**Hand-over after the customer visit: metal-gear micro servo for model aircraft**

The customer builds ready-wired wing sets for a large model-aircraft manufacturer. Plastic gears strip in service, so they want a 20 g class servo with metal gears. They need 60,000 a year. The manufacturer reopens prices every year, and the customer passes that on: €6.00 in the first year, then 3% less each year. We need a works cost of about €4.30.

**What it fits**
- Tray opening 29.5 x 14 mm, with a lead notch 8 mm wide and 6 mm deep in the short side by the output.
- One rubber grommet at each end, on the centreline at 35.3 mm pitch: 4 mm neck, 6 mm flange, pushed in from the end and held by a pin in the tray's lid.
- Output axis upright, on the centreline, 8.6 mm from the middle.
- From the mounting face: 22 mm free below, 17 mm above, not counting the horn and its screw.
- Horns of 8 to 20 mm with the 25-tooth, 5.9 mm spline and an M2.5 screw.
- Receiver 150 mm away, with three 0.64 mm posts at 2.54 mm pitch, supply in the middle.

**What it does**
- At 6 V: stalls at 3 kg on a 10 mm horn, works at 0.1 N m, and turns at 500 degrees a second unloaded. It must also run on 4.8 V.
- Draws 6 W at most.
- Turns at least 70 degrees each way for pulses of 0.5 to 2.5 ms.
- Lost motion at the horn under 1 degree when new.
- Weighs 22 g at most with its lead.
- Sees dust and grass, not water, from -20 to 60 °C.

**Our side:** we have moulding, die casting, stamping, small-part turning and milling, gear hobbing from module 0.3 up, board assembly and film cutting. Plating, heat treatment and catalogue parts come from outside. We can't finish small hardened bores.

**Design reasoning**

**1. The torque and speed that set the ratio**

Three kilograms on 10 mm is 3 x 9.81 x 0.010 = 0.294 N m. The price points to a brushed iron-core motor of catalogue size N20: 12 x 10 x 15 mm. Wound for 21,000 rpm at 6 V it gives 2.6 mN m per ampere, so 3 kg would take 0.94 A. A limit of 1 A would then mean 6 W with no margin, and the board's own current comes on top.

I therefore take it wound for 19,500 rpm, which gives 2.6 x 21,000 / 19,500 = 2.8 mN m per ampere. It would still draw 1.08 A, or 6.5 W, at stall, so the board limits the current to 0.93 A. The motor then gives (0.93 - 0.07) x 2.8 = 2.41 mN m.

I expect 62% of the torque to reach the horn once the grease has thinned.
- Torque needs a ratio of at least 0.294 / (0.00241 x 0.62) = 197.
- Speed allows at most 19,500 x 6 / 500 = 234.

I choose 209:1. Freshly greased, at 75%, the horn can see 0.38 N m. That is the load case for gears and stops.

**2. Four stages in an 11.5 mm wide room**

Three equal stages would need 5.9:1 each. With a 7-tooth pinion of module 0.3, our finest hob, that is a 12.6 mm wheel, and the case is only 11.5 mm wide inside. Four stages fit:

| Stage | Teeth | Module | Centres |
|---|---|---|---|
| Motor to first | 7:28 | 0.3 | 5.25 mm |
| First to second | 7:31 | 0.3 | 5.7 mm |
| Second to third | 7:30 | 0.3 | 5.55 mm |
| Third to output | 8:22 | 0.4 | 6.0 mm |

The output axis is 5.9 mm from the end of the case. The end wall's inner face lies 1 mm further in, so a 22-tooth wheel of 9.4 mm just turns. With 23 teeth its 4.9 mm radius would rub.

Stacking loose gears on the output shaft would save pins. But a fast pinion has a 1.7 mm root circle and can't go round a 2.5 mm journal. So each compound gear gets its own fixed pin, and the wheels overlap in plan, each above the last. The second gear's pin stands on a hood over the motor pinion.

**3. Tooth loads and gear materials**

At 0.38 N m the last mesh carries 0.38 / 0.0044 = 86 N. The output gear is brass C360, with spline, wheel, journals and potentiometer tang in one piece. I estimate 250 MPa at its tooth roots against a yield of 310 MPa. Module 0.3 would take that to about 330 MPa, hence 0.4 and a 3 mm face.

The first and second wheels, first pinion and motor pinion are also brass, which machines fast and serves the price. The second and third pinions and the third wheel are 42CrMo4 at 30 HRC. Case hardening would wear better, but we couldn't finish the bores afterwards.

In the three compound gears, the pinion's teeth run from end to end and are turned down at the lower end. These stubs grip the wheel like a knurl, with 0.04 mm of interference.

The third gear's pin sees roughly 150 N mm on a section of 0.165 mm³, about 900 MPa. It is therefore hardened 100Cr6, as are the other two.

**4. Holding the output shaft**

A 6 x 10 mm ball bearing would leave 0.4 mm of plastic beside the next pin's hole, and it costs more. Two acetal bushes do the job, 8.1 mm apart: 6 mm bore on top, 2.5 mm below. The lower journal can't grow, because the third wheel passes it with 0.13 mm to spare.

With 0.38 N m on an 8 mm horn, the lower bush pushes back with 52 N. At the journal's root that is 52 x 4.1 / 1.51 = 141 MPa before the notch effect, eased by a 0.4 mm fillet.

**5. Stops that spare the potentiometer**

The potentiometer turns 270 degrees and mustn't take stall torque. A hardened 1.5 mm pin in the output wheel, at 2.75 mm radius, runs in a half-round track of the deck's pedestal and stops at 90 degrees each way. At stall it presses with 0.38 / 0.00275 = 138 N. The track's ends are solid and rounded into its floor by 0.75 mm.

**6. A case in three shells**

The shells weigh about 6 g in PA6-GF30. In aluminium they would weigh twice that and put the servo near 26 g, so mass and price both choose moulding.

- The **middle shell** holds the gear deck, with the motor and potentiometer below it.
- The **top shell** holds the upper bush, the pins' tips and the ears. It is scalloped above each ear: without that, the 6 mm grommet flange would meet the blend at the end wall.
- The **bottom cover** closes over the board.

Lips along most of both seams keep dust out and grease in. Seals would only add friction and cost.

Four 1.6 x 23 mm screws pass through cover and middle shell and reach 4.8 mm into the top shell, pointed tip included. They run in the corners, clear of the wheels.

Our moulds don't hold gear centres within 0.02 mm. The seats for bushes, pins and motor are therefore drilled and reamed in a jig for each shell. That costs an operation, but the teeth depend on it.

**7. Board and lead without loose wires**

The motor stands shaft up, since lying down it would need a right-angle gear stage. That leaves room for a 26 x 10.6 x 0.8 mm board under it. The motor's tabs and the potentiometer's long legs are soldered straight into the board. A PET film keeps the motor's can off the tracks.

The servo chips on offer to us come without data sheets, so the analog loop and MOSFET bridge use catalogue parts.

The lead is a 180 mm three-wire ribbon with a bought plug. It leaves through a soft sleeve that the lower seam squeezes. No cable crosses a moving joint.

**8. How the pieces are made**

- Three shells: injection moulded; top and middle then reamed.
- Output gear: turned, milled, hobbed, and its spline broached in two halves.
- Other wheels and pinions: turned, bored and hobbed.
- Bushes: turned and reamed from acetal rod.
- Strain relief: moulded in TPE.
- Insulator and label: die cut.
- Board: etched, placed and reflowed.
- Bought: motor, potentiometer, gear pins, stop pin, screws, ribbon, plug, tie.

**9. Assembly and service**

1. Press wheels onto pinions and ream the pinions again. Press the stop pin into the output gear.
2. Press the lower bush and three pins into the deck, and ream the bush to size.
3. Glue the potentiometer, then the motor with its pinion and insulator, under the deck.
4. Thread the sleeve onto the lead and solder the lead to the board. Drop the board over pegs, legs and tabs, and solder from below.
5. Drop in the first, second and third gears.
6. Centre the potentiometer, press in the output gear midway between its stops, and grease.
7. Press and ream the upper bush, then lower the top shell. Two tongues line it up before it meets the pins.
8. Seat the sleeve, close the cover and drive the screws.
9. Test, label and tie the lead.

With the horn off and the screws out, the top shell lifts off. The output gear must then be pulled from the potentiometer's socket before the other gears come out.

**10. Check against the brief**

- **Tray:** met. The body is 29 x 13.5 mm at its widest, for 29.5 x 14 mm; the sleeve is 6.4 mm wide and stands out 3 mm, for a notch of 8 x 6 mm.
- **Grommets, output position, spline, horn screw, plug:** met, with 4 mm holes at 35.3 mm, 8.6 mm from the middle, 25 teeth on 5.9 mm, M2.5, and sockets at 2.54 mm with supply in the middle.
- **Height:** met, 19.5 of 22 mm below with screw heads and 15.1 of 17 mm above.
- **Lead:** met, 180 mm for 150 mm.
- **Stall torque:** 0.31 N m at 6 V and 0.93 A by calculation, for 0.294. That holds for a cool motor: above about 80 °C the winding no longer passes the 0.88 A needed. Its heating at stall must be worked out; to be tested.
- **Working torque, 0.1 N m:** a third of stall; heat and wear to be tested.
- **Speed:** about 530 degrees a second at 6 V by calculation, as the motor is wound slower to save power; to be tested.
- **Running on 4.8 V:** to be tested.
- **Power:** 6 x 0.93 = 5.6 W at the current limit by calculation, and the board's own current comes on top. The limiter must hold within 5%, which may cost more. At 5% high the motor takes 5.86 W, which leaves 23 mA for the board. At 5% low it still gets the 0.07 + 0.294 / (0.0028 x 209 x 0.62) = 0.88 A that 3 kg needs, with nothing to spare. To be tested.
- **Travel:** about 83 degrees each way by calculation; to be tested, as the circuit hasn't been on a bench.
- **Lost motion:** 0.9 degrees estimated, too near the limit of 1 to count on. The worst fits and centres must be added up; to be tested.
- **Mass:** about 20 g estimated; to be weighed.
- **Temperature and dust:** to be tested.
- **Cost and volume:** not costed. The €4.30 and our capacity for 60,000 a year, reaming included, must be settled before release. The brushed motor, moulded shells, plain bushes and brass gears keep the cost down.

Weak spots still open:
- The brass output teeth bed in and wear under hard use. The customer must name a life; if brass falls short, the gear must be steel.
- A sudden jump to full travel at 6 V can touch a stop. The rotor's blow isn't in the 0.38 N m; the board's travel should come down from 83 towards 70 degrees.
- The stop would begin to crack at an estimated 0.46 N m, so a crash can break it. Unless the customer agrees to that, the track's ends need metal inserts.
- The horn's seat is only 0.05 mm above the collar and the bump over the middle pin, which the horn sweeps across; at the ends of the tolerances it may rub. The upper journal must be longer; 1.9 mm is free above.

design.py (build123d, millimetres) builds the pieces and their assembly, and ends with product, the parts list, where each made piece names the folder of its shop programs. Its other words: bodies: what moves as one, the first standing still; joins: how the copies of a body hold; joints: a tree, each at 0 in the pose drawn; stops: copies that meet at the end of a range; couples: gears, screws, belts and cables; cables: drawn only; order: each copy with the way it comes from, and how far; show: about six seconds of the product at work; stands: false if it is held, hung or bolted down; mounted: what a wall, door or bench holds; part_of: the larger machine; in_place: wound, tied or threaded where it sits; yearly: how many are made in a year; spec: the ratings, loads, sizes and flows of such a product; drives: what moves each axis; tools: tool points with their payload; tolerances: datums, sizes and fits that matter, by piece. Part 1 of 2:

FILE: design.py
"""Mini analog metal-gear servo, 20 g class: 29 x 13.5 x 30.4 mm, 25-tooth output, 209:1."""

from functools import cache
from math import acos, cos, degrees, pi, radians, sin, tan
from typing import NamedTuple

from build123d import *


# ---- Case. Heights are from the gear deck, which lies in the upper seam; the cover's are from its underside.
LENGTH, WIDTH, HEIGHT, CORNER_R = 29.0, 13.5, 30.4, 0.8
COVER_H, MIDDLE_H = 6.7, 12.6
DRAFT, SEAM_BREAK = 0.5, 0.1
WALL, LOWER_WALL, DECK_T = 1.0, 1.1, 1.0
LIP_H, LIP_T, LIP_PLAY, SKIRT_T, LAP_H = 0.8, 0.8, 0.05, 0.6, 0.5
GUIDE_L, GUIDE_H = 4.0, 2.6  # two tongues of the lip, which line the top shell up before it meets the pins
ROOM_R, FLOOR_R, RIB_T = 0.4, 0.28, 1.0

# ---- Case screws: thread-forming, pan head
SCREW_D, SCREW_L, HEAD_D, HEAD_H, HEAD_RIM = 1.6, 23.0, 3.0, 1.3, 0.6
SCREW_X, SCREW_Y = 12.9, 5.15
NOTCH, NOTCH_H = 3.2, 1.1
NOTCH_WALL = 0.6
SCREW_BOSS_R, CLEAR_D, COVER_HOLE_D, PILOT_D, PILOT_DEPTH = 1.7, 1.75, 1.8, 1.35, 5.3
SCREWS = [(sx * SCREW_X, sy * SCREW_Y) for sx in (-1, 1) for sy in (-1, 1)]
BASE_Z = HEAD_H - NOTCH_H  # the servo stands on its screw heads
DECK_Z = BASE_Z + COVER_H + MIDDLE_H

# ---- Top shell
EAR_SPAN, EAR_PITCH, EAR_T, EAR_R, EAR_HOLE_D, EAR_SLOT, SLOT_R = 39.8, 35.3, 2.1, 2.0, 4.0, 2.7, 0.3
GUSSET_L, GUSSET_H, GUSSET_T = 1.9, 2.3, 0.8
SCALLOP_R, SCALLOP_DEPTH = 4.0, 0.4
SHOULDER_H, KNEE, CROWN, TAIL_H = 6.1, (-10.3, 8.7), (2.7, 7.9), 6.8  # the roof's side view
ROOF_R, EDGE_R, BLEND_R, EAR_ROOT_R = 0.5, 0.15, 0.1, 0.25
BLOCK_W, BLOCK_H, BLOCK_END, BLOCK_SLOPE, BLOCK_R = 11.7, 10.1, -3.6, 30, 0.6
TOP_H = HEIGHT - COVER_H - MIDDLE_H
COLLAR_D, COLLAR_BORE = 8.8, 6.3
DRUM_D, PIP_D, DIMPLE_D, DIMPLE_DEPTH = 7.2, 2.7, 1.0, 0.1
PAD_W, PAD_H, PAD_END, PAD_SLOPE, PAD_R = 9.8, 8.7, 7.6, 30, 0.3
LABEL_X, LABEL_L, LABEL_W, LABEL_T, LABEL_R = 3.85, 5.4, 9.1, 0.1, 0.3


# ---- Gear train: involute spur teeth
class Teeth(NamedTuple):
    count: int
    module: float
    pressure_angle: float
    shift: float
    tip_d: float
    backlash: float = 0.0


def stage(pinion_teeth, wheel_teeth, module, pressure_angle, shift, relief, backlash):
    """Pinion, wheel and centre distance. The shift works against undercut of the pinion, and the relief keeps a land on its tips."""
    pinion = Teeth(pinion_teeth, module, pressure_angle, shift, round(module * (pinion_teeth + 2 * (1 + shift - relief)), 2))
    wheel = Teeth(wheel_teeth, module, pressure_angle, -shift, round(module * (wheel_teeth + 2 * (1 - shift)), 2), backlash)
    return pinion, wheel, module * (pinion_teeth + wheel_teeth) / 2


FAST_TEETH = {"module": 0.3, "pressure_angle": 20, "shift": 0.58, "relief": 0.14}  # they would be finer, but this is the smallest hob
MOTOR_PINION, FIRST_WHEEL, MOTOR_CENTRES = stage(7, 28, **FAST_TEETH, backlash=0.03)
FIRST_PINION, SECOND_WHEEL, FIRST_CENTRES = stage(7, 31, **FAST_TEETH, backlash=0.03)
SECOND_PINION, THIRD_WHEEL, SECOND_CENTRES = stage(7, 30, **FAST_TEETH, backlash=0.02)
THIRD_PINION, OUTPUT_WHEEL, OUTPUT_CENTRES = stage(8, 22, module=0.4, pressure_angle=25, shift=0.25, relief=0.04, backlash=0.015)

# Each compound gear has a short pin of its own; the second stands on a hood over the motor pinion.
OUTPUT_X = -8.6
THIRD_X = OUTPUT_X + OUTPUT_CENTRES
SECOND_X = THIRD_X + SECOND_CENTRES
FIRST_X = SECOND_X + FIRST_CENTRES
MOTOR_X = FIRST_X - MOTOR_CENTRES

# Fits, on the diameter: holes are reamed H7 to their round size, and the shafts are ground or fine turned
PIN_PLAY, JOURNAL_PLAY, SEAT_PLAY = 0.01, 0.015, 0.02
PIN_PRESS, WHEEL_PRESS, BUSH_PRESS, TANG_PRESS = 0.01, 0.04, 0.04, 0.04
KNURL = 0.08  # rise on the motor's shaft and the stop pin, drawn plain over the crests
END_FLOAT, GEAR_FLOAT, GEAR_GAP, FACE_GAP, BREAK, LEAD_IN = 0.1, 0.15, 0.15, 0.2, 0.1, 0.3

MIDDLE_PIN_D, MIDDLE_PIN_L, MIDDLE_SEAT_L, MIDDLE_BOSS_D = 1.2, 10.25, 2.7, 3.2  # under the third gear
FAR_PIN_D, FAR_PIN_L, FAR_SEAT_L, PIN_BOSS_D = 1.0, 6.0, 1.6, 2.6  # under the first and the second gear
PIN_CHAMFER, HOOD_FLOOR = 0.15, 0.2  # the floor keeps the second gear's pin off the motor pinion

FIRST_FACE, SECOND_FACE, THIRD_FACE, OUTPUT_FACE = 2.2, 0.7, 1.5, 3.0
FAST_SEAT_D, THIRD_SEAT_D, FIRST_RECESS_D, FIRST_RECESS_L = 2.3, 3.2, 3.2, 1.3  # the wheels' bores
FIRST_SEAT_L, SECOND_SEAT_L, THIRD_SEAT_L = 1.0, SECOND_FACE + BREAK, THIRD_FACE
FIRST_L, SECOND_L, THIRD_L = 2.4, 2.85, 4.9  # the pinions
MOTOR_PINION_Z, MOTOR_PINION_L, HOOD_ROOM_H = -0.15, 1.0, 1.1
FIRST_Z = GEAR_GAP + FIRST_FACE - FIRST_SEAT_L  # where each gear stands
SECOND_Z = HOOD_ROOM_H + FAR_SEAT_L
THIRD_Z = SECOND_Z + SECOND_SEAT_L + GEAR_FLOAT + FACE_GAP
OUTPUT_Z = THIRD_Z + THIRD_SEAT_L + GEAR_FLOAT + FACE_GAP
MIDDLE_BOSS_H = SECOND_Z - GEAR_GAP


class Axle(NamedTuple):
    x: float
    d: float
    length: float
    foot_z: float  # its lower end
    seat_l: float  # pressed in so far
    roof_z: float  # the top shell's boss over its gear
    lead_in: float = 0.25  # of its seat in that boss


FIRST_AXLE = Axle(FIRST_X, FAR_PIN_D, FAR_PIN_L, FIRST_Z - FAR_SEAT_L, FAR_SEAT_L, FIRST_Z + FIRST_L + GEAR_FLOAT)
SECOND_AXLE = Axle(SECOND_X, FAR_PIN_D, FAR_PIN_L, HOOD_ROOM_H + HOOD_FLOOR, FAR_SEAT_L - HOOD_FLOOR, SECOND_Z + SECOND_L + GEAR_FLOAT)
THIRD_AXLE = Axle(THIRD_X, MIDDLE_PIN_D, MIDDLE_PIN_L, MIDDLE_BOSS_H - MIDDLE_SEAT_L, MIDDLE_SEAT_L, THIRD_Z + THIRD_L + GEAR_FLOAT, lead_in=BREAK)
AXLES = (FIRST_AXLE, SECOND_AXLE, THIRD_AXLE)

# ---- Output. Spline: the 25T servo horn's, 25 straight V serrations on 5.9 mm, with an M2.5 horn screw
SPLINE_TEETH, SPLINE_D, SPLINE_ROOT_D, SPLINE_LAND = 25, 5.9, 5.35, 0.08
SPLINE_L, SPLINE_CHAMFER, NECK_D, NECK_L = 3.1, 0.45, 5.1, 0.85
HORN_THREAD, HORN_PITCH, HORN_THREAD_L, HORN_HOLE_L, HORN_MOUTH_D = 2.5, 0.45, 5.0, 6.4, 2.9
JOURNAL_D, JOURNAL_TOP, JOURNAL_CHAMFER = 6.0, 11.15, 0.15
THRUST_D, THRUST_H = 7.2, 0.1
STUB_D, STUB_L, STUB_R = 2.5, 5.2, 0.4  # the lower journal, which passes beside the third wheel
TANG_D, TANG_FLATS, TANG_L, TANG_FLAT_L = 2.0, 1.2, 2.0, 1.9  # drives the potentiometer
STOP_R, STOP_PIN_D, STOP_PIN_L, STOP_PIN_IN, TRAVEL = 2.75, 1.5, 4.0, 2.5, 90
BUSH_D, BUSH_L, LOWER_BUSH_D, LOWER_BUSH_L = 7.4, 1.6, 4.5, 2.0
STOP_PIN_Z = OUTPUT_Z + STOP_PIN_IN - STOP_PIN_L
BUSH_Z = OUTPUT_Z + OUTPUT_FACE + THRUST_H + END_FLOAT
LOWER_BUSH_Z = OUTPUT_Z - STUB_L + BREAK
SPLINE_TOP = JOURNAL_TOP + NECK_L + SPLINE_L

# ---- Deck
PEDESTAL_D, BUSH_BOSS_D, STUB_WAY_D, THRUST_PAD_D, THRUST_PAD_BORE, THRUST_PAD_X = 9.5, 6.6, 2.8, 7.0, 4.0, 0.6
TRACK_PLAY, TRACK_DEPTH, TRACK_R = 0.1, 2.2, 0.75
WING_BACK, WING_L, WING_Y, REST_W = 2.2, 3.6, 5.3, 2.0
HOOD_D, SHUT_OFF, CORED_FROM = 5.8, 3.0, 2.0
POCKET_DEPTH, POCKET_PLAY, MOTOR_RIB_X = 7.0, 0.05, 2.0

# ---- Motor, size N20, and potentiometer
MOTOR_D, MOTOR_FLATS, MOTOR_L, MOTOR_BOSS_D, MOTOR_BOSS_H = 12.0, 10.0, 15.0, 4.0, 0.7
MOTOR_SHAFT_D, MOTOR_SHAFT_OUT = 1.0, DECK_T + MOTOR_PINION_Z + MOTOR_PINION_L
MAGNET_BORE, ARMATURE_D, ARMATURE_L, MOTOR_FRONT_T, MOTOR_CAP_T = 8.6, 8.2, 8.0, 0.8, 2.0
TAB_X, TAB_W, TAB_T, TAB_L = 4.5, 0.9, 0.25, 1.5
POT_D, POT_H, POT_BOSS_H, POT_SHAFT_D, POT_SHAFT_OUT, POT_SOCKET_L, ROTOR_FLOAT = 9.0, 3.5, 0.5, 3.2, 1.2, 1.9, 0.1
POT_PEG_X, POT_PEG_D, POT_PEG_H = -3.7, 1.0, 0.8
LEG_R, LEG_HEADING, LEG_PITCH, LEG_W, LEG_L = 4.0, 75, 25, 0.5, 13.0
INSULATOR_L, INSULATOR_W, INSULATOR_R, INSULATOR_T, INSULATOR_HOLE_D = 12.0, 10.0, 4.0, 0.1, 1.4

# ---- Board
BOARD_L, BOARD_W, BOARD_T, BOARD_NOTCH, BOARD_R = 26.0, 10.6, 0.8, 2.2, 1.0
BOARD_Z = DECK_Z - DECK_T - MOTOR_L - INSULATOR_T - BOARD_T
LEDGE_X, LEDGE_REACH, LEDGE_GAP = 9.0, 0.5, 0.15
POST_Y, POST_D, PEG_D, PEG_L = 4.0, 2.0, 1.1, 1.1
LEAD_PAD_X, LEAD_PAD_PITCH = -4.0, 1.8
LEAD_HOLE_D, POT_HOLE_D, TAB_HOLE_D, PEG_HOLE_D = 0.8, 0.9, 1.4, 1.2
LEAD_PADS = [(LEAD_PAD_X, k * LEAD_PAD_PITCH) for k in (1, 0, -1)]  # ground, supply, signal
POT_PADS = [(OUTPUT_X + LEG_R * cos(a), LEG_R * sin(a)) for a in (radians(LEG_HEADING + k * LEG_PITCH) for k in (-1, 0, 1))]  # anticlockwise end, wiper, clockwise end
MOTOR_PADS = [(MOTOR_X + k * TAB_X, 0) for k in (-1, 1)]
POSTS = [(MOTOR_X + k * MOTOR_D / 2, -k * POST_Y) for k in (-1, 1)]


class Seat(NamedTuple):
    """A hole along Z that is drilled and reamed in a jig. way: 1 up, -1 down."""
    x: float
    z: float
    way: int
    drill: float
    d: float
    depth: float
    mouth: float


# The seats that set the centre distances. A tuned mould would give them, but this shop's doesn't hold +-0.02 mm
LOWER_BUSH_SEAT = Seat(OUTPUT_X, -DECK_T, 1, LOWER_BUSH_D - 0.4, LOWER_BUSH_D, DECK_T + LOWER_BUSH_Z + LOWER_BUSH_L, LOWER_BUSH_D + 2 * LEAD_IN)
MOTOR_SEAT = Seat(MOTOR_X, -DECK_T, 1, MOTOR_BOSS_D - 0.2, MOTOR_BOSS_D, MOTOR_BOSS_H + BREAK, MOTOR_BOSS_D + 2 * LEAD_IN)
BUSH_SEAT = Seat(OUTPUT_X, BUSH_Z, 1, BUSH_D - 0.4, BUSH_D, BUSH_L, BUSH_D + 2 * LEAD_IN)
DECK_SEATS = [LOWER_BUSH_SEAT, MOTOR_SEAT, *(Seat(a.x, a.foot_z + a.seat_l, -1, a.d - 0.1, a.d - PIN_PLAY - PIN_PRESS, a.seat_l, a.d + 2 * BREAK) for a in AXLES)]
ROOF_SEATS = [BUSH_SEAT, *(Seat(a.x, a.roof_z, 1, a.d - 0.1, a.d, a.foot_z + a.length + END_FLOAT - a.roof_z, a.d + 2 * a.lead_in) for a in AXLES)]

# ---- Lead: 180 mm of three-wire ribbon, folded into a hank
WIRE_D, LEAD_L, LOOP_R, SWEEP_R, HANK_HEADING = 1.2, 180.0, 4.0, 8.0, 115
RELIEF_W, RELIEF_H, RELIEF_L, RELIEF_TAPER, RELIEF_R = 6.4, 3.8, 3.0, 8, 1.0
THROAT_W, THROAT_H, FLANGE_T = 5.2, 2.5, 0.8
SQUEEZE = 0.3  # the waist is this much higher than its notch: the seam presses its walls 19% onto the ribbon
TIE_T, TIE_W = 1.0, 1.9
# JR servo plug: three sockets at 2.54 mm for 0.64 mm square posts
PLUG_L, PLUG_W, PLUG_T, PLUG_PITCH, PLUG_CELL, PLUG_CELL_R, PLUG_NOSE = 14.0, 7.9, 2.6, 2.54, 1.8, 0.3, 0.8
CONTACT_W, CONTACT_L, CONTACT_BOX_L, POST = 1.6, 11.0, 5.5, 0.64
LATCH_L, LATCH_SLIT = 3.5, 0.2

DRILL_POINT = 0.3  # of the diameter
UP = (Align.CENTER, Align.CENTER, Align.MIN)
DOWN = (Align.CENTER, Align.CENTER, Align.MAX)


def drafted(sketch, wide_z, narrow_z, angle=DRAFT):
    """A prism with draft: the sketch is its wide end."""
    solid = Solid.extrude_taper(sketch.faces()[0], (0, 0, abs(narrow_z - wide_z)), angle)
    return Pos(0, 0, wide_z) * (solid if narrow_z > wide_z else solid.mirror(Plane.XY))


def disc(x, d):
    with BuildSketch() as sketch:
        with Locations((x, 0)):
            Circle(d / 2)
    return sketch.sketch


def oblong(x0, x1, y0, y1, r=0.0):
    with BuildSketch() as sketch:
        with Locations(((x0 + x1) / 2, (y0 + y1) / 2)):
            RectangleRounded(x1 - x0, y1 - y0, r) if r else Rectangle(x1 - x0, y1 - y0)
    return sketch.sketch


def footprint(inset=0.0):
    """The case's plan."""
    return oblong(inset - LENGTH / 2, LENGTH / 2 - inset, inset - WIDTH / 2, WIDTH / 2 - inset, max(CORNER_R - inset, ROOM_R))


def room_plan(wall, more=0.0):
    """The plan inside the walls and the four screw bosses, smaller by `more` all round."""
    r = SCREW_BOSS_R + more
    with BuildSketch() as sketch:
        Rectangle(LENGTH - 2 * (wall + more), WIDTH - 2 * (wall + more))
        with GridLocations(LENGTH, WIDTH, 2, 2):
            RectangleRounded(LENGTH - 2 * (SCREW_X - r), WIDTH - 2 * (SCREW_Y - r), r, mode=Mode.SUBTRACT)
        fillet(sketch.vertices().group_by(lambda v: abs(v.X))[-1] + sketch.vertices().group_by(lambda v: abs(v.Y))[-1], ROOM_R - more if more < ROOM_R else ROOM_R)
    return sketch.sketch


def drafted_room(wall, mouth_z, floor_z):
    lean = abs(floor_z - mouth_z) * tan(radians(DRAFT))
    return Solid.make_loft([Pos(0, 0, z) * room_plan(wall, more).wires()[0] for z, more in ((mouth_z, 0), (floor_z, lean))], ruled=True)


def tray_room(mouth_z, floor_z):
    """The room of the middle shell or the cover, rounded into its floor."""
    with BuildPart() as room:
        add(drafted_room(LOWER_WALL, mouth_z, floor_z))
        fillet(room.edges().filter_by_position(Axis.Z, floor_z - BREAK, floor_z + BREAK), FLOOR_R)
    return room.part


def side_view(points):
    with BuildSketch(Plane.XZ) as sketch:
        with BuildLine():
            Polyline(*points, close=True)
        make_face()
    return sketch.sketch


def roof_view(drop=0.0):
    """The top shell from the side: a sloping shoulder, then a shallow arc."""
    knee, crown = (KNEE[0], KNEE[1] - drop), (CROWN[0], CROWN[1] - drop)
    tail, shoulder = (LENGTH / 2, TAIL_H - drop), (-LENGTH / 2, SHOULDER_H - drop)
    with BuildSketch(Plane.XZ) as sketch:
        with BuildLine():
            ThreePointArc(knee, crown, tail)
            Polyline(tail, (LENGTH / 2, 0), (-LENGTH / 2, 0), shoulder, knee)
        make_face()
        fillet(sketch.vertices().sort_by(Axis.Y)[-1], 2 * WALL)
    return sketch.sketch


def ramp_view(end, height, slope):
    """A raised block from the side, with a sloping end."""
    return side_view([(-LENGTH, 0), (end + height * tan(radians(slope)), 0), (end, height), (-LENGTH, height)])


def across(view):
    """A side view, extruded through the whole case."""
    return Solid.extrude(view.faces()[0].moved(Pos(0, -WIDTH, 0)), (0, 2 * WIDTH, 0))


def scallops():
    """The two shallow hollows that leave room for the mounting screws."""
    x = LENGTH / 2 - SCALLOP_DEPTH + SCALLOP_R
    return [drafted(disc(side * x, 2 * (SCALLOP_R + TOP_H * tan(radians(DRAFT)))), TOP_H, EAR_T) for side in (-1, 1)]


def edges_of(faces):
    return [edge for face in faces for edge in face.edges()]


def rim_of(faces):
    """The edges round a patch of faces."""
    edges = edges_of(faces)
    return [edge for edge in edges if sum(edge.is_same(other) for other in edges) == 1]


def looking_up(shape, above):
    return [f for f in shape.faces() if f.normal_at().Z > 0.3 and f.center().Z > above]


def top_body():
    with BuildPart() as body:
        add(drafted(footprint(), 0, TOP_H))
        add(across(roof_view()), mode=Mode.INTERSECT)
        add(scallops()[1], mode=Mode.SUBTRACT)
        fillet(rim_of(looking_up(body.part, EAR_T + 1)), ROOF_R)
    return body.part


def top_block():
    """The raised block over the output wheel."""
    with BuildPart() as block:
        add(drafted(oblong(-LENGTH / 2, LENGTH / 2, -BLOCK_W / 2, BLOCK_W / 2, CORNER_R), 0, TOP_H))
        add(across(ramp_view(BLOCK_END, BLOCK_H, BLOCK_SLOPE)), mode=Mode.INTERSECT)
        add(scallops()[0], mode=Mode.SUBTRACT)
        fillet(block.faces().sort_by(Axis.Z)[-1].edges().sort_by(Axis.X)[-1], BLOCK_R)
        fillet([e for e in rim_of(looking_up(block.part, EAR_T + 1)) if e.center().Z > 1], ROOF_R)
    return block.part


def label_pad():
    with BuildPart() as pad:
        add(drafted(oblong(OUTPUT_X, LENGTH / 2, -PAD_W / 2 - PAD_H * tan(radians(DRAFT)), PAD_W / 2 + PAD_H * tan(radians(DRAFT))), 0, TOP_H))
        add(across(ramp_view(PAD_END, PAD_H, PAD_SLOPE)), mode=Mode.INTERSECT)
        fillet(pad.faces().sort_by(Axis.Z)[-1].edges().sort_by(Axis.X)[-1], ROOF_R)
        fillet([e for e in rim_of(looking_up(pad.part, 1)) if e.center().Z > 1 and e.center().X > OUTPUT_X + 1], PAD_R)
    return pad.part


def ears():
    """Both mounting ears with their gussets."""
    foot = LENGTH / 2 + GUSSET_L
    gussets = side_view([(-foot, EAR_T), (-foot, EAR_T / 2), (foot, EAR_T / 2), (foot, EAR_T), (LENGTH / 2 - GUSSET_L / 2, EAR_T + 1.5 * GUSSET_H), (GUSSET_L / 2 - LENGTH / 2, EAR_T + 1.5 * GUSSET_H)])
    plan = oblong(-EAR_SPAN / 2, EAR_SPAN / 2, -WIDTH / 2, WIDTH / 2, EAR_R)
    with BuildPart() as webs:
        add(drafted(plan, 0, TOP_H))
        add(across(gussets), mode=Mode.INTERSECT)
        add(drafted(oblong(-EAR_SPAN, EAR_SPAN, GUSSET_T - WIDTH / 2, WIDTH / 2 - GUSSET_T), TOP_H, 0), mode=Mode.SUBTRACT)
    with BuildPart() as plate:
        add(drafted(plan, 0, EAR_T))
        for side in (-1, 1):
            with BuildSketch() as hole:
                with Locations((side * EAR_PITCH / 2, 0)):
                    Circle(EAR_HOLE_D / 2)
                with Locations((side * EAR_SPAN / 2, 0)):
                    Rectangle(EAR_SPAN - EAR_PITCH, EAR_SLOT)
            extrude(amount=EAR_T, mode=Mode.SUBTRACT)
        fillet([e for e in plate.edges() if abs(abs(e.center().Y) - EAR_SLOT / 2) < 0.01 and abs(e.center().Z - EAR_T / 2) < 0.01], SLOT_R)
        fillet(plate.faces().sort_by(Axis.Z)[-1].edges(), EDGE_R)
        add(webs.part)
    return plate.part


def ear_roots():
    """The blends between the ears and the end walls, from gusset to gusset."""
    with BuildPart() as walls:
        add(drafted(footprint(), 0, SHOULDER_H))
        add(scallops(), mode=Mode.SUBTRACT)
        extrude(footprint(-WALL), amount=EAR_T)
        fillet(walls.faces().filter_by(Plane.XY).sort_by(Axis.Z)[1].inner_wires()[0].edges(), EAR_ROOT_R)
        with Locations((0, 0, EAR_T / 2)):
            Box(LENGTH + WALL, WIDTH - GUSSET_T, EAR_T, align=UP, mode=Mode.INTERSECT)
    return walls.part


def round_boss(d, height):
    """A drafted boss, rounded at its rim and blended into what it stands on."""
    r, foot = d / 2, d / 2 + BLEND_R
    with BuildPart() as boss:
        with BuildSketch(Plane.XZ) as section:
            with BuildLine():
                Polyline((r, BLEND_R), (r - height * tan(radians(DRAFT)), height), (0, height), (0, -BLEND_R), (foot, -BLEND_R), (foot, 0))
                RadiusArc((foot, 0), (r, BLEND_R), BLEND_R)
            make_face()
            fillet(section.vertices().group_by(Axis.Y)[-1].sort_by(Axis.X)[-1], EDGE_R)
        revolve(axis=Axis.Z)
    return boss.part


def about_seat(seat, outline):
    """outline: radius, and depth from the mouth."""
    with BuildPart() as hole:
        revolve(side_view([(radius, seat.way * depth) for radius, depth in outline]), Axis.Z)
    return Pos(seat.x, 0, seat.z) * hole.part


def reamed(seat):
    """What drill and reamer take out."""
    return about_seat(seat, [(0, 0), (seat.d / 2, 0), (seat.d / 2, seat.depth), (seat.drill / 2, seat.depth), (0, seat.depth + DRILL_POINT * seat.drill)])


def cored(seat):
    """A seat as it leaves the mould: its lead-in, and a hole behind that if it is large."""
    r, mouth_r = seat.drill / 2, seat.mouth / 2
    if seat.d < CORED_FROM:
        return about_seat(seat, [(0, 0), (mouth_r, 0), (0, mouth_r)])
    return about_seat(seat, [(0, 0), (mouth_r, 0), (r, mouth_r - r), (r - seat.depth * tan(radians(DRAFT)), seat.depth), (0, seat.depth)])


def top_room():
    """The gearbox's room inside the top shell."""
    with BuildPart() as low:
        add(drafted_room(WALL, 0, TOP_H))
        add(across(roof_view(WALL)), mode=Mode.INTERSECT)
        fillet(rim_of(looking_up(low.part, EAR_T)), FLOOR_R)
    with BuildPart() as room:
        add(low.part)
        add(drafted(disc(OUTPUT_X, 2 * (OUTPUT_X + LENGTH / 2 - WALL)), 0, BUSH_Z))
        add(drafted(oblong(THIRD_X, PAD_END - WALL, WALL - PAD_W / 2, PAD_W / 2 - WALL, ROOM_R), 0, PAD_H - WALL))
        add(drafted(disc(THIRD_X, DRUM_D - 2 * WALL), 0, THIRD_AXLE.roof_z))
        for axle in (FIRST_AXLE, SECOND_AXLE):
            add(drafted(disc(axle.x, PIN_BOSS_D), PAD_H, axle.roof_z), mode=Mode.SUBTRACT)
        add([cored(seat) for seat in ROOF_SEATS])
        with Locations((OUTPUT_X, 0, BUSH_Z)):
            Cylinder(COLLAR_BORE / 2, TOP_H - BUSH_Z, align=UP)
    return room.part


@cache
def top_moulding():
    with BuildPart() as shell:
        add(top_body())
        add(scallops()[0], mode=Mode.SUBTRACT)
        add(top_block())
        add(label_pad())
        add(ears())
        for scallop in scallops():
            add(scallop, mode=Mode.SUBTRACT)
        add(ear_roots())
        for x, d, z0, z1 in ((THIRD_X, DRUM_D, PAD_H, BLOCK_H), (OUTPUT_X, COLLAR_D, BLOCK_H, TOP_H), (THIRD_X, PIP_D, BLOCK_H, TOP_H)):
            with Locations((x, 0, z0)):
                add(round_boss(d, z1 - z0))
        with Locations((THIRD_X, 0, TOP_H)):
            Cone(DIMPLE_D / 2 - DIMPLE_DEPTH, DIMPLE_D / 2, DIMPLE_DEPTH, align=DOWN, mode=Mode.SUBTRACT)
        add(top_room(), mode=Mode.SUBTRACT)
        with Locations(*SCREWS):
            Cylinder(PILOT_D / 2, PILOT_DEPTH, align=UP, mode=Mode.SUBTRACT)
            Cone(SCREW_D / 2 + BREAK, PILOT_D / 2, LEAD_IN, align=UP, mode=Mode.SUBTRACT)
    return shell.part


@cache
def make_top_shell():
    with BuildPart() as shell:
        add(top_moulding())
        add([reamed(seat) for seat in ROOF_SEATS], mode=Mode.SUBTRACT)
    return shell.part


def throat(x0, length, height=THROAT_H):
    """The strain relief's waist, and the notch for it in the lower seam."""
    with BuildPart() as waist:
        with BuildSketch(Plane.YZ.offset(x0)):
            RectangleRounded(THROAT_W, height, RELIEF_R / 2)
        extrude(amount=length)
    return waist.part


def lap(inset):
    """The step of the lower seam, on the long walls and the far wall."""
    with BuildSketch() as sketch:
        Rectangle(2 * (SCREW_X - SCREW_BOSS_R - inset), WIDTH - 2 * inset)
        with Locations((LENGTH / 4, 0)):
            Rectangle(LENGTH / 2 - 2 * inset, 2 * (SCREW_Y - SCREW_BOSS_R - inset))
    return sketch.sketch


def hood_room():
    """The motor pinion's room, which the core forms through the motor's seat."""
    return drafted(disc(MOTOR_X, MOTOR_SEAT.drill - BREAK), -DECK_T, HOOD_ROOM_H, SHUT_OFF)


def middle_room():
    """The room under the deck, with the motor's pocket."""
    low = -DECK_T - POCKET_DEPTH
    with BuildPart() as room:
        add(tray_room(-MIDDLE_H, -DECK_T))
        for side in (-1, 1):
            x = MOTOR_X + side * (MOTOR_D / 2 + POCKET_PLAY + RIB_T / 2)
            add(drafted(oblong(x - RIB_T / 2, x + RIB_T / 2, -WIDTH, WIDTH), -DECK_T, low), mode=Mode.SUBTRACT)
            for x in (MOTOR_X - MOTOR_RIB_X, MOTOR_X + MOTOR_RIB_X):
                y0, y1 = sorted((side * (MOTOR_FLATS / 2 + POCKET_PLAY), side * WIDTH))
                add(drafted(oblong(x - RIB_T / 2, x + RIB_T / 2, y0, y1), -DECK_T, low), mode=Mode.SUBTRACT)
        for x, y in POSTS:  # the webs that tie the posts to the walls
            add(drafted(oblong(x - RIB_T / 2, x + RIB_T / 2, *sorted((y, 2 * y))), -DECK_T, WALL - MIDDLE_H), mode=Mode.SUBTRACT)
        with BuildSketch(Plane.XY.offset(-MIDDLE_H)):
            add(lap(SKIRT_T))
        extrude(amount=LAP_H + END_FLOAT)
        add(hood_room())
        with Locations((OUTPUT_X + POT_PEG_X, 0, -DECK_T)):
            Cylinder(POT_PEG_D / 2 + POCKET_PLAY, DECK_T, align=UP)
    return room.part


def board_post():
    """Hangs from the deck; the board seats on its shoulder, over the peg."""
    shoulder = BOARD_Z + BOARD_T - DECK_Z
    with BuildPart() as post:
        add(drafted(disc(0, POST_D), -DECK_T, shoulder))
        with Locations((0, 0, shoulder)):
            Cylinder(PEG_D / 2, PEG_L, align=DOWN)
        chamfer(post.edges().group_by(Axis.Z)[0], 2 * BREAK)
    return post.part


def swept_room(x, teeth, top):
    """The room that a wheel needs as it is dropped onto its pin."""
    return drafted(disc(x, teeth.tip_d + 2 * GEAR_GAP), top, 0)


def pedestal():
    """Holds the lower bush, and takes the output's thrust on its top. The stop pin runs in its half-round track, whose ends are the stops, rounded into its floor."""
    floor, short = OUTPUT_Z - TRACK_DEPTH, degrees(TRACK_PLAY / STOP_R)
    with BuildPart() as room:
        with BuildSketch(mode=Mode.PRIVATE) as track:
            add(disc(OUTPUT_X, 2 * STOP_R))
            add(oblong(-LENGTH, OUTPUT_X + THRUST_PAD_X, -WIDTH, WIDTH), mode=Mode.INTERSECT)
            with BuildLine() as sweep:
                CenterArc((OUTPUT_X, 0), STOP_R, 180 - TRAVEL + short, 2 * (TRAVEL - short))
            SlotArc(sweep.edge(), STOP_PIN_D + 2 * TRACK_PLAY + 2 * (OUTPUT_Z - STOP_PIN_Z) * tan(radians(DRAFT)))
        add(drafted(track.sketch, OUTPUT_Z, floor))
        fillet(room.faces().sort_by(Axis.Z)[0].edges(), TRACK_R)
    with BuildPart() as post:
        add(drafted(disc(OUTPUT_X, PEDESTAL_D), 0, OUTPUT_Z - FACE_GAP))
        add(drafted(oblong(OUTPUT_X - WING_BACK, OUTPUT_X + WING_L, -WING_Y, WING_Y, ROOM_R), 0, OUTPUT_Z - FACE_GAP))
        with Locations((OUTPUT_X, 0, OUTPUT_Z)):
            Cylinder(THRUST_PAD_D / 2, FACE_GAP, align=DOWN)
            Cylinder(THRUST_PAD_BORE / 2, FACE_GAP, align=DOWN, mode=Mode.SUBTRACT)  # clears the lower journal's fillet
        add(room.part, mode=Mode.SUBTRACT)
        add(swept_room(THIRD_X, THIRD_WHEEL, OUTPUT_Z), mode=Mode.SUBTRACT)
        add(drafted(oblong(OUTPUT_X, THIRD_X, -STUB_WAY_D / 2 + BREAK, STUB_WAY_D / 2 - BREAK), OUTPUT_Z, floor), mode=Mode.SUBTRACT)
        add(drafted(disc(OUTPUT_X, BUSH_BOSS_D), 0, floor))
        add(drafted(disc(OUTPUT_X, STUB_WAY_D), OUTPUT_Z, LOWER_BUSH_Z + LOWER_BUSH_L), mode=Mode.SUBTRACT)
    return post.part


def middle_boss():
    """The middle pin's seat. The second wheel passes over it, so the third gear rests on the rib that ties it to the pedestal."""
    with BuildPart() as boss:
        add(drafted(disc(THIRD_X, MIDDLE_BOSS_D), 0, MIDDLE_BOSS_H))
        add(drafted(oblong(OUTPUT_X + BUSH_BOSS_D / 2 - WALL / 2, THIRD_X - MIDDLE_PIN_D / 2 - 2 * BREAK, -REST_W / 2, REST_W / 2), 0, MIDDLE_BOSS_H))
        add(drafted(oblong(THIRD_X - MIDDLE_PIN_D / 2 - 2 * BREAK - RIB_T, THIRD_X - MIDDLE_PIN_D / 2 - 2 * BREAK, -REST_W / 2, REST_W / 2), 0, THIRD_Z))
    return boss.part


def hood():
    """Bridges the motor pinion and carries the second gear's pin."""
    with BuildPart() as cap:
        add(drafted(disc(MOTOR_X, HOOD_D), 0, SECOND_Z))
        add(swept_room(FIRST_X, FIRST_WHEEL, SECOND_Z), mode=Mode.SUBTRACT)
    return cap.part


def lip():
    """Locates the top shell. It is open where the first wheel comes near the end wall."""
    inner = WIDTH / 2 - WALL - LIP_PLAY - LIP_T
    with BuildPart() as tongue:
        add(drafted(oblong(MOTOR_X - GUIDE_L / 2, MOTOR_X + GUIDE_L / 2, inner, inner + LIP_T), 0, GUIDE_H))
        chamfer(tongue.edges().group_by(Axis.Z)[-1].sort_by(Axis.Y)[-1], LIP_T / 2)
    with BuildPart() as rim:
        with BuildSketch():
            add(room_plan(WALL, LIP_PLAY))
            add(room_plan(WALL, LIP_PLAY + LIP_T), mode=Mode.SUBTRACT)
        extrude(amount=LIP_H)
        chamfer(rim.faces().sort_by(Axis.Z)[-1].outer_wire().edges(), 2 * BREAK)
        add(swept_room(FIRST_X, FIRST_WHEEL, LIP_H), mode=Mode.SUBTRACT)
        with Locations((LENGTH / 2, 0, 0)):
            Box(2 * (LENGTH / 2 - FIRST_X), FIRST_WHEEL.tip_d / 2, LIP_H, align=UP, mode=Mode.SUBTRACT)
        add([tongue.part, tongue.part.mirror(Plane.XZ)])
    return rim.part


@cache
def middle_moulding():
    with BuildPart() as shell:
        add(drafted(footprint(), -MIDDLE_H, 0))
        chamfer(shell.edges().group_by(Axis.Z)[-1], SEAM_BREAK)
        add([lip(), pedestal(), middle_boss(), hood()])
        with Locations((FIRST_X, 0, 0)):
            Cylinder(PIN_BOSS_D / 2, FIRST_Z, align=UP)
        add(middle_room(), mode=Mode.SUBTRACT)
        add([cored(seat) for seat in DECK_SEATS], mode=Mode.SUBTRACT)
        with Locations(*POSTS):
            add(board_post())
        with Locations(*SCREWS):
            Cone(CLEAR_D / 2 + MIDDLE_H * tan(radians(DRAFT)), CLEAR_D / 2, MIDDLE_H, align=DOWN, mode=Mode.SUBTRACT)
        add(Pos(0, 0, -MIDDLE_H) * throat(-LENGTH / 2, 2 * LOWER_WALL), mode=Mode.SUBTRACT)
    return shell.part


@cache
def make_middle_shell():
    with BuildPart() as shell:
        add(middle_moulding())
        add([reamed(seat) for seat in DECK_SEATS], mode=Mode.SUBTRACT)
    return shell.part


@cache
def make_bottom_cover():
    ledge_z = BOARD_Z - BASE_Z - LEDGE_GAP
    with BuildPart() as cover:
        add(drafted(footprint(), COVER_H, 0))
        fillet(cover.edges().group_by(Axis.Z)[0], 2 * EDGE_R)
        chamfer(cover.edges().group_by(Axis.Z)[-1], SEAM_BREAK)
        with BuildSketch(Plane.XY.offset(COVER_H)):
            add(lap(SKIRT_T + LIP_PLAY))
        extrude(amount=LAP_H)
        add(tray_room(COVER_H + LAP_H, WALL), mode=Mode.SUBTRACT)
        with BuildSketch(Plane.XY.offset(COVER_H + LAP_H)):  # lead-in for the board
            Rectangle(LENGTH - 2 * (LOWER_WALL - 2 * BREAK), WIDTH - 2 * (LOWER_WALL - 2 * BREAK))
        extrude(amount=BREAK - LAP_H, taper=30, mode=Mode.SUBTRACT)
        with BuildSketch(Plane.XY.offset(WALL)):  # ledges under the board
            with GridLocations(2 * LEDGE_X, BOARD_W, 2, 2):
                Rectangle(RIB_T, 2 * LEDGE_REACH)
        extrude(amount=ledge_z - WALL)
        with BuildSketch(Plane.XY.offset(WALL)):  # steps over the screw heads' notches
            with GridLocations(LENGTH, WIDTH, 2, 2):
                RectangleRounded(2 * (NOTCH + NOTCH_WALL), 2 * (NOTCH + NOTCH_WALL), HEAD_D / 2 + NOTCH_WALL)
            add(footprint(WALL / 2), mode=Mode.INTERSECT)
        extrude(amount=NOTCH_H + NOTCH_WALL - WALL)
        with BuildSketch():
            with GridLocations(LENGTH, WIDTH, 2, 2):
                RectangleRounded(2 * NOTCH, 2 * NOTCH, HEAD_D / 2)
        extrude(amount=NOTCH_H, mode=Mode.SUBTRACT)
        with Locations(*SCREWS):
            Cylinder(COVER_HOLE_D / 2, COVER_H, align=UP, mode=Mode.SUBTRACT)
        add(Pos(0, 0, COVER_H) * throat(-LENGTH / 2, 2 * LOWER_WALL), mode=Mode.SUBTRACT)
    return cover.part


def tooth_plan(teeth):
    """Involute teeth with round roots, the first of them on +X."""
    count, module, pressure_angle, shift, tip_d, backlash = teeth
    alpha, pitch_r = radians(pressure_angle), module * count / 2
    base_r, root_r, tip_r = pitch_r * cos(alpha), pitch_r - module * (1.25 - shift), tip_d / 2
    thickness = module * (pi / 2 + 2 * shift * tan(alpha)) - backlash

    def half_angle(r):
        roll = acos(min(base_r / r, 1))
        return thickness / (2 * pitch_r) + tan(alpha) - alpha - tan(roll) + roll

    def at(r, angle):
        return r * cos(angle), r * sin(angle)

    radii = [base_r + (tip_r - base_r) * f for f in (0, 0.03, 0.12, 0.3, 0.6, 1)]
    land, foot, step = half_angle(tip_r), half_angle(base_r), 2 * pi / count
    with BuildLine() as tooth:
        for side in (-1, 1):
            Spline([at(r, side * half_angle(r)) for r in radii])
        ThreePointArc(at(tip_r, -land), at(tip_r, 0), at(tip_r, land))
        ThreePointArc(at(base_r, foot), at(root_r, step / 2), at(base_r, step - foot))
    with BuildSketch() as sketch:
        add(Face(Wire([edge.rotate(Axis.Z, 360 * k / count) for k in range(count) for edge in tooth.edges()])))
    return sketch.sketch


def wheel(teeth, face, bore):
    with BuildPart() as part:
        extrude(tooth_plan(teeth), amount=face)
        Cylinder(bore / 2, face, align=UP, mode=Mode.SUBTRACT)
        with Locations((0, 0, face)):
            Cone(bore / 2, bore / 2 + BREAK, BREAK, align=DOWN, mode=Mode.SUBTRACT)
    return part.part


def pinion(teeth, length, bore, seat_d, seat_l):
    """The teeth run through; turned down to stubs at the lower end, they grip the wheel like a knurl."""
    seat_r, tip_r = (seat_d + WHEEL_PRESS) / 2, teeth.tip_d / 2
    with BuildPart() as part:
        revolve(side_view([(bore / 2 + BREAK, 0), (seat_r - BREAK, 0), (seat_r, BREAK), (seat_r, seat_l), (tip_r + BREAK, seat_l), (tip_r + BREAK, length),
                           (bore / 2, length), (bore / 2, BREAK)]), Axis.Z)
        extrude(tooth_plan(teeth), amount=length, mode=Mode.INTERSECT)
    return part.part


def make_first_wheel():
    """Recessed underneath, where it hangs over its pin's boss."""
    with BuildPart() as part:
        add(wheel(FIRST_WHEEL, FIRST_FACE, FAST_SEAT_D))
        Cylinder(FIRST_RECESS_D / 2, FIRST_RECESS_L, align=UP, mode=Mode.SUBTRACT)
    return part.part


def make_second_wheel():
    return wheel(SECOND_WHEEL, SECOND_FACE, FAST_SEAT_D)


def make_third_wheel():
    return wheel(THIRD_WHEEL, THIRD_FACE, THIRD_SEAT_D)


def make_first_pinion():
    return pinion(FIRST_PINION, FIRST_L, FAR_PIN_D, FAST_SEAT_D, FIRST_SEAT_L)


def make_second_pinion():
    return pinion(SECOND_PINION, SECOND_L, FAR_PIN_D, FAST_SEAT_D, SECOND_SEAT_L)


def make_third_pinion():
    return pinion(THIRD_PINION, THIRD_L, MIDDLE_PIN_D, THIRD_SEAT_D, THIRD_SEAT_L)


def make_motor_pinion():
    with BuildPart() as part:
        extrude(tooth_plan(MOTOR_PINION), amount=MOTOR_PINION_L)
        Cylinder(MOTOR_SHAFT_D / 2, MOTOR_PINION_L, align=UP, mode=Mode.SUBTRACT)
    return part.part


def spline_points():
    """Four corners a tooth, from the middle of the groove on +X round to the left."""
    pitch, land = 360 / SPLINE_TEETH, degrees(SPLINE_LAND / SPLINE_D)
    corners = ((SPLINE_ROOT_D, land), (SPLINE_D, pitch / 2 - land), (SPLINE_D, pitch / 2 + land), (SPLINE_ROOT_D, pitch - land))
    return [tuple(Vector(d / 2, 0).rotate(Axis.Z, k * pitch + angle))[:2] for k in range(SPLINE_TEETH) for d, angle in corners]


def tang_plan(less=0.0):
    with BuildSketch() as sketch:
        Circle((TANG_D - less) / 2)
        Rectangle(TANG_D, TANG_FLATS - less, mode=Mode.INTERSECT)
    return sketch.sketch


def make_output_gear():
    """Spline, upper journal, wheel, lower journal and tang in one. Origin: the wheel's underside."""
    journal_r, stub_r, spline_r = (JOURNAL_D - JOURNAL_PLAY) / 2, (STUB_D - JOURNAL_PLAY) / 2, SPLINE_D / 2
    shoulder, top, tip = JOURNAL_TOP - OUTPUT_Z, SPLINE_TOP - OUTPUT_Z, -STUB_L - TANG_L
    with BuildPart() as spline:
        with BuildSketch(Plane.XY.offset(top - SPLINE_L)):
            Polygon(*spline_points(), align=None)
        extrude(amount=SPLINE_L)
        with Locations((0, 0, top)):
            Cone(spline_r - SPLINE_CHAMFER + SPLINE_L, spline_r - SPLINE_CHAMFER, SPLINE_L, align=DOWN, mode=Mode.INTERSECT)
    with BuildPart() as gear:
        revolve(side_view([
            (0, tip), (TANG_D / 2 - LEAD_IN, tip), (TANG_D / 2, tip + LEAD_IN), (TANG_D / 2, -STUB_L), (stub_r - BREAK, -STUB_L), (stub_r, LEAD_IN - STUB_L), (stub_r, 0),
            (THRUST_D / 2, 0), (THRUST_D / 2, OUTPUT_FACE + THRUST_H), (journal_r, OUTPUT_FACE + THRUST_H), (journal_r, shoulder - JOURNAL_CHAMFER),
            (journal_r - JOURNAL_CHAMFER, shoulder), (NECK_D / 2, shoulder), (NECK_D / 2, top - SPLINE_L), (0, top - SPLINE_L)]), Axis.Z)
        extrude(tooth_plan(OUTPUT_WHEEL), amount=OUTPUT_FACE)
        fillet(gear.edges().filter_by_position(Axis.Z, 0, 0).filter_by(GeomType.CIRCLE).filter_by(lambda e: abs(e.radius - stub_r) < 0.001), STUB_R)
        add(spline.part)
        with Locations(*[(0, side * (TANG_FLATS + TANG_D) / 2, tip) for side in (-1, 1)]):
            Box(TANG_D, TANG_D, TANG_FLAT_L, align=UP, mode=Mode.SUBTRACT)
        core_d = HORN_THREAD - HORN_PITCH
        with Locations((0, 0, top)):
            Cylinder(core_d / 2, HORN_HOLE_L, align=DOWN, mode=Mode.SUBTRACT)
            Cylinder(HORN_THREAD / 2, HORN_THREAD_L, align=DOWN, mode=Mode.SUBTRACT)
            Cone(HORN_THREAD / 2, HORN_MOUTH_D / 2, (HORN_MOUTH_D - HORN_THREAD) / 2, align=DOWN, mode=Mode.SUBTRACT)
        with Locations((0, 0, top - HORN_HOLE_L)):
            Cone(0, core_d / 2, DRILL_POINT * core_d, align=DOWN, mode=Mode.SUBTRACT)
        with Locations((-STOP_R, 0, 0)):
            Cylinder(STOP_PIN_D / 2, STOP_PIN_IN, align=UP, mode=Mode.SUBTRACT)
    return gear.part


def bush(bore, seat_d, length):
    with BuildPart() as ring:
        Cylinder((seat_d + BUSH_PRESS) / 2, length, align=UP)
        Cylinder(bore / 2, length, align=UP, mode=Mode.SUBTRACT)
        chamfer(ring.edges().group_by(Axis.Z)[-1], BREAK)
    return ring.part


def make_output_bush():
    return bush(JOURNAL_D, BUSH_D, BUSH_L)


def make_lower_bush():
    return bush(STUB_D, LOWER_BUSH_D, LOWER_BUSH_L)


def make_strain_relief():
    """Origin: on the case's end wall, in the seam."""
    with BuildPart() as relief:
        with BuildSketch(Plane.YZ):
            RectangleRounded(RELIEF_W, RELIEF_H, RELIEF_R)
        extrude(amount=-RELIEF_L, taper=RELIEF_TAPER)
        fillet(relief.edges().group_by(Axis.X)[0], 2 * EDGE_R)
        add(throat(0, LOWER_WALL + BREAK, THROAT_H + SQUEEZE))
        with BuildSketch(Plane.YZ.offset(LOWER_WALL + BREAK)):
            RectangleRounded(RELIEF_W, RELIEF_H, RELIEF_R)
        extrude(amount=FLANGE_T)
        with BuildSketch(Plane.YZ):
            SlotCenterToCenter(2 * WIRE_D, WIRE_D)
        extrude(amount=RELIEF_L, both=True, mode=Mode.SUBTRACT)
    return relief.part


def make_label():
    with BuildPart() as label:
        with BuildSketch():
            RectangleRounded(LABEL_L, LABEL_W, LABEL_R)
        extrude(amount=LABEL_T)
    return label.part


def make_insulator():
    """Keeps the motor's can off the board's supply tracks."""
    with BuildPart() as film:
        with BuildSketch():
            RectangleRounded(INSULATOR_L, INSULATOR_W, INSULATOR_R)
            with GridLocations(2 * TAB_X, 0, 2, 1):
                Circle(INSULATOR_HOLE_D / 2, mode=Mode.SUBTRACT)
        extrude(amount=INSULATOR_T)
    return film.part


def board_plan():
    with BuildSketch() as sketch:
        Rectangle(BOARD_L, BOARD_W)
        with GridLocations(BOARD_L, BOARD_W, 2, 2):
            RectangleRounded(2 * BOARD_NOTCH, 2 * BOARD_NOTCH, BOARD_R, mode=Mode.SUBTRACT)
    return sketch.sketch


def make_control_board():
    with BuildPart() as board:
        extrude(board_plan(), amount=BOARD_T)
        for pads, d in ((LEAD_PADS, LEAD_HOLE_D), (POT_PADS, POT_HOLE_D), (MOTOR_PADS, TAB_HOLE_D), (POSTS, PEG_HOLE_D)):
            with Locations(*pads):
                Cylinder(d / 2, BOARD_T, align=UP, mode=Mode.SUBTRACT)
    return board.part


# ---- Bought parts
def make_pin(d, length):
    with BuildPart() as pin:
        Cylinder(d / 2, length, align=UP)
        chamfer(pin.edges().filter_by(GeomType.CIRCLE), PIN_CHAMFER)
    return pin.part


def make_middle_pin():
    return make_pin(MIDDLE_PIN_D - PIN_PLAY, MIDDLE_PIN_L)


def make_far_pin():
    return make_pin(FAR_PIN_D - PIN_PLAY, FAR_PIN_L)

def make_stop_pin():
    """Knurled where it sits in the wheel."""
    with BuildPart() as pin:
        add(make_pin(STOP_PIN_D, STOP_PIN_L))
        with Locations((0, 0, STOP_PIN_L - STOP_PIN_IN)):
            Cylinder((STOP_PIN_D + KNURL) / 2, STOP_PIN_IN - LEAD_IN, align=UP)
    return pin.part


def make_case_screw():
    with BuildPart() as screw:
        with BuildSketch(Plane.XZ):
            with BuildLine():
                Polyline((HEAD_D / 2, HEAD_RIM), (HEAD_D / 2, 0), (SCREW_D / 2, 0), (SCREW_D / 2, 0.8 * SCREW_D - SCREW_L), (0.1 * SCREW_D, -SCREW_L), (0, -SCREW_L), (0, HEAD_H), (HEAD_D / 2 - HEAD_H + HEAD_RIM, HEAD_H))
                RadiusArc((HEAD_D / 2 - HEAD_H + HEAD_RIM, HEAD_H), (HEAD_D / 2, HEAD_RIM), HEAD_H - HEAD_RIM)
            make_face()
        revolve(axis=Axis.Z)
        with BuildSketch(Plane.XY.offset(HEAD_H)):  # cross recess
            Rectangle(SCREW_D, SCREW_D / 4)
            Rectangle(SCREW_D / 4, SCREW_D)
        extrude(amount=-HEAD_RIM, mode=Mode.SUBTRACT)
    return screw.part


def make_motor_stator():
    """Can, magnets and end cap. Origin: the front face."""
    with BuildPart() as can:
        with BuildSketch():
            Circle(MOTOR_D / 2)
            Rectangle(MOTOR_D, MOTOR_FLATS, mode=Mode.INTERSECT)
        extrude(amount=-MOTOR_L)
        chamfer(can.edges().group_by(Axis.Z)[-1], LEAD_IN)
        Cylinder((MOTOR_BOSS_D - SEAT_PLAY) / 2, MOTOR_BOSS_H, align=UP)
        with Locations((0, 0, -MOTOR_FRONT_T)):
            Cylinder(MAGNET_BORE / 2, MOTOR_L - MOTOR_FRONT_T - MOTOR_CAP_T, align=DOWN, mode=Mode.SUBTRACT)
        with Locations((0, 0, MOTOR_CAP_T / 4 - MOTOR_L)):
            Cylinder((MOTOR_SHAFT_D + PIN_PLAY) / 2, 2 * MOTOR_L, align=UP, mode=Mode.SUBTRACT)
        with Locations((-TAB_X, 0, -MOTOR_L), (TAB_X, 0, -MOTOR_L)):
            Box(TAB_T, TAB_W, TAB_L, align=DOWN)
    return can.part


def make_motor_rotor():
    """Shaft, three-pole armature and commutator."""
    front, back = -MOTOR_FRONT_T - END_FLOAT, MOTOR_CAP_T - MOTOR_L + END_FLOAT
    with BuildPart() as rotor:
        with Locations((0, 0, MOTOR_SHAFT_OUT)):
            Cylinder(MOTOR_SHAFT_D / 2, MOTOR_SHAFT_OUT + MOTOR_L - MOTOR_CAP_T / 2, align=DOWN)
            Cylinder((MOTOR_SHAFT_D + KNURL) / 2, MOTOR_PINION_L, align=DOWN)
        chamfer(rotor.edges().group_by(Axis.Z)[-1], BREAK)
        with Locations((0, 0, front)):
            Cylinder(MOTOR_SHAFT_D, front - back, align=DOWN)
        with BuildSketch(Plane.XY.offset(front - MOTOR_FRONT_T)):
            Circle(ARMATURE_D / 2)
            with PolarLocations(ARMATURE_D / 2, 3):
                SlotOverall(ARMATURE_D / 2, MOTOR_SHAFT_D, mode=Mode.SUBTRACT)
        extrude(amount=-ARMATURE_L)
    return rotor.part


def make_potentiometer_body():
    """Its boss pilots in the lower bush's seat, and its three legs reach straight into the board. Origin: the face that seats under the deck."""
    with BuildPart() as leg:
        Box(LEG_W, LEG_W, LEG_L, align=DOWN)
        chamfer(leg.edges().group_by(Axis.Z)[0], PIN_CHAMFER)
    with BuildPart() as body:
        Cylinder(POT_D / 2, POT_H, align=DOWN)
        chamfer(body.edges().group_by(Axis.Z)[-1], LEAD_IN)
        Cylinder((LOWER_BUSH_D - POCKET_PLAY) / 2, POT_BOSS_H, align=UP)
        with Locations((POT_PEG_X, 0, 0)):
            Cylinder(POT_PEG_D / 2, POT_PEG_H, align=UP)
        with Locations(*[(x - OUTPUT_X, y, -POT_H) for x, y in POT_PADS]):
            add(leg.part)
        Cylinder(POT_SHAFT_D / 2 + ROTOR_FLOAT, POT_H, mode=Mode.SUBTRACT)
        with Locations((0, 0, -POT_H / 2)):
            Cylinder(POT_D / 2 - WALL, POT_H / 3, mode=Mode.SUBTRACT)
    return body.part


def make_potentiometer_shaft():
    """Wiper disc and acetal socket. The socket grips the output's tang, so the feedback has no lost motion; the rotor floats in its body, so it takes no side load."""
    with BuildPart() as shaft:
        with Locations((0, 0, -POT_H / 2)):
            Cylinder(POT_D / 2 - WALL - ROTOR_FLOAT, POT_H / 3 - 2 * ROTOR_FLOAT)
            Cylinder(POT_SHAFT_D / 2, POT_SHAFT_OUT + POT_H / 2, align=UP)
        with BuildSketch(Plane.XY.offset(POT_SHAFT_OUT)):
            add(tang_plan(TANG_PRESS))
        extrude(amount=-POT_SOCKET_L, mode=Mode.SUBTRACT)
        chamfer(shaft.faces().sort_by(Axis.Z)[-1].inner_wires()[0].edges(), LEAD_IN)
    return shaft.part


def make_plug_housing():
    """Origin: the middle of the face where the wires enter; the mouth is toward +X."""
    with BuildPart() as plug:
        Box(PLUG_L, PLUG_W, PLUG_T, align=(Align.MIN, Align.CENTER, Align.CENTER))
        chamfer(plug.edges().filter_by(Axis.X).group_by(Axis.Z)[0], 2 * LEAD_IN)  # the key
        for k in (-1, 0, 1):
            with BuildSketch(Plane.YZ):
                with Locations((k * PLUG_PITCH, 0)):
                    RectangleRounded(PLUG_CELL, PLUG_CELL, PLUG_CELL_R)
            extrude(amount=PLUG_L - PLUG_NOSE, mode=Mode.SUBTRACT)
            with Locations((PLUG_L, k * PLUG_PITCH, 0)):
                Box(2 * PLUG_NOSE, POST + LEAD_IN, POST + LEAD_IN, mode=Mode.SUBTRACT)
            with Locations((PLUG_L - CONTACT_BOX_L, k * PLUG_PITCH, 0)):  # latch window
                Box(PLUG_CELL, CONTACT_W, PLUG_T, align=UP, mode=Mode.SUBTRACT)
                with Locations(*[(-(PLUG_CELL + LATCH_L) / 2, side * (CONTACT_W - LATCH_SLIT) / 2) for side in (-1, 1)]):  # slits that free the latch
                    Box(LATCH_L, LATCH_SLIT, PLUG_T, align=UP, mode=Mode.SUBTRACT)
    return plug.part


def make_plug_contact():
    """Origin: the mouth; crimp barrel toward -X."""
    with BuildPart() as contact:
        with BuildSketch(Plane.YZ):
            RectangleRounded(PLUG_CELL - SEAT_PLAY, PLUG_CELL - SEAT_PLAY, PLUG_CELL_R)
        extrude(amount=-CONTACT_BOX_L)
        with BuildSketch(Plane.YZ):
            Circle(CONTACT_W / 2)
        extrude(amount=-CONTACT_L)
        with BuildSketch(Plane.YZ):
            Rectangle(POST + 2 * LEAD_IN, POST + 2 * LEAD_IN)
        extrude(amount=LEAD_IN - CONTACT_BOX_L, mode=Mode.SUBTRACT)
        with BuildSketch(Plane.YZ.offset(-CONTACT_L)):
            Circle(WIRE_D / 2)
        extrude(amount=CONTACT_L - CONTACT_BOX_L - WALL, mode=Mode.SUBTRACT)
    return contact.part


def make_lead_tie():
    """Two turns round the hank, which runs along X."""
    inside = 3 * WIRE_D + 2 * BREAK
    with BuildPart() as tie:
        for x in (BREAK - TIE_W, -BREAK):
            with BuildPart() as turn:
                with BuildSketch(Plane.YZ.offset(x)):
                    RectangleRounded(inside + 2 * TIE_T, inside + 2 * TIE_T, TIE_T + WIRE_D / 2)
                    RectangleRounded(inside, inside, WIRE_D / 2, mode=Mode.SUBTRACT)
                extrude(amount=TIE_W)
                fillet(edges_of(turn.faces().filter_by(Axis.X)), 0.4 * TIE_T)
    return tie.part


# ---- The lead's way, seen from above: (length, turn to the left in degrees)
SEAM_Z = BASE_Z + COVER_H
HANK_Z = TIE_T + 1.5 * WIRE_D + BREAK
STRAND_PITCH = WIRE_D + BREAK / 2
SWEEP = degrees(acos(1 - (2 * LOOP_R - STRAND_PITCH) / (2 * SWEEP_R)))
TIED_L, SWING_R, SWING = 17.0, 5.5, 110


def bend(radius, turn):
    return radius * abs(radians(turn)), turn


LEAD_WAY = [
    bend(SWING_R, -SWING), (6.0, 0), bend(1.5 * SWEEP_R, HANK_HEADING + SWING - 180), (TIED_L / 2, 0), (TIED_L / 2, 0),
    bend(SWEEP_R, SWEEP), bend(SWEEP_R, -SWEEP), bend(LOOP_R, -180), (TIED_L + 4 * SWEEP_R * sin(radians(SWEEP)), 0),
    bend(LOOP_R, 180), bend(SWEEP_R, SWEEP), bend(SWEEP_R, -SWEEP),
]
LEAD_WAY.append((LEAD_L - sum(length for length, _ in LEAD_WAY), 0))


def lead_place(run):
    """The ribbon's frame so far along the lead: X along it, Y across its three wires."""
    def ease(start, span):
        f = min(max((run - start) / span, 0), 1)
        return f * f * (3 - 2 * f)

    x, y, heading, left = -LENGTH / 2 - RELIEF_L, 0.0, pi, run
    for length, turn in LEAD_WAY:
        step = min(max(left, 0), length)
        swing = radians(turn) * step / length
        chord = 2 * step / swing * sin(swing / 2) if swing else step
        x, y = x + chord * cos(heading + swing / 2), y + chord * sin(heading + swing / 2)
        heading, left = heading + swing, left - length
    flat = ease(LEAD_L - 20, 14)
    z = SEAM_Z + (HANK_Z - SEAM_Z) * ease(0, 24) + (PLUG_T / 2 - HANK_Z) * flat
    return Location((x, y, z), (0, 0, degrees(heading))) * Rot(90 * (ease(0, 14) - flat), 0, 0)


def lead_wire(k):
    """One wire, from its pad on the board to its socket: k is 1 for ground, 0 for supply, -1 for signal."""
    top = BOARD_Z + BOARD_T
    points = [((LEAD_PAD_X, k * LEAD_PAD_PITCH, top), (0, 0, 1)), ((LEAD_PAD_X - SEAM_Z + top, k * (LEAD_PAD_PITCH + WIRE_D) / 2, SEAM_Z), (-1, 0, 0))]
    points.append(((LOWER_WALL + BREAK + FLANGE_T - LENGTH / 2, k * WIRE_D, SEAM_Z), (-1, 0, 0)))

    def at(run):
        f = min(max((run - LEAD_L + 9) / 9, 0), 1)
        return (lead_place(run) * Pos(0, -k * (WIRE_D + (PLUG_PITCH - WIRE_D) * f * f * (3 - 2 * f)), 0)).position

    for run in range(0, int(LEAD_L) + 1, 3):
        points.append((tuple(at(run)), tuple((at(run + 0.05) - at(run - 0.05)).normalized())))
    plug = lead_place(LEAD_L)
    points.append((tuple((plug * Pos(PLUG_L - PLUG_NOSE - CONTACT_BOX_L - WALL, -k * PLUG_PITCH, 0)).position), points[-1][1]))
    return [["frame", list(point), list(way)] for point, way in points]


def on_deck(x, z, turn=0):
    return Location((x, 0, DECK_Z + z), (0, 0, turn))


def half_tooth(teeth):
    return 180 / teeth.count
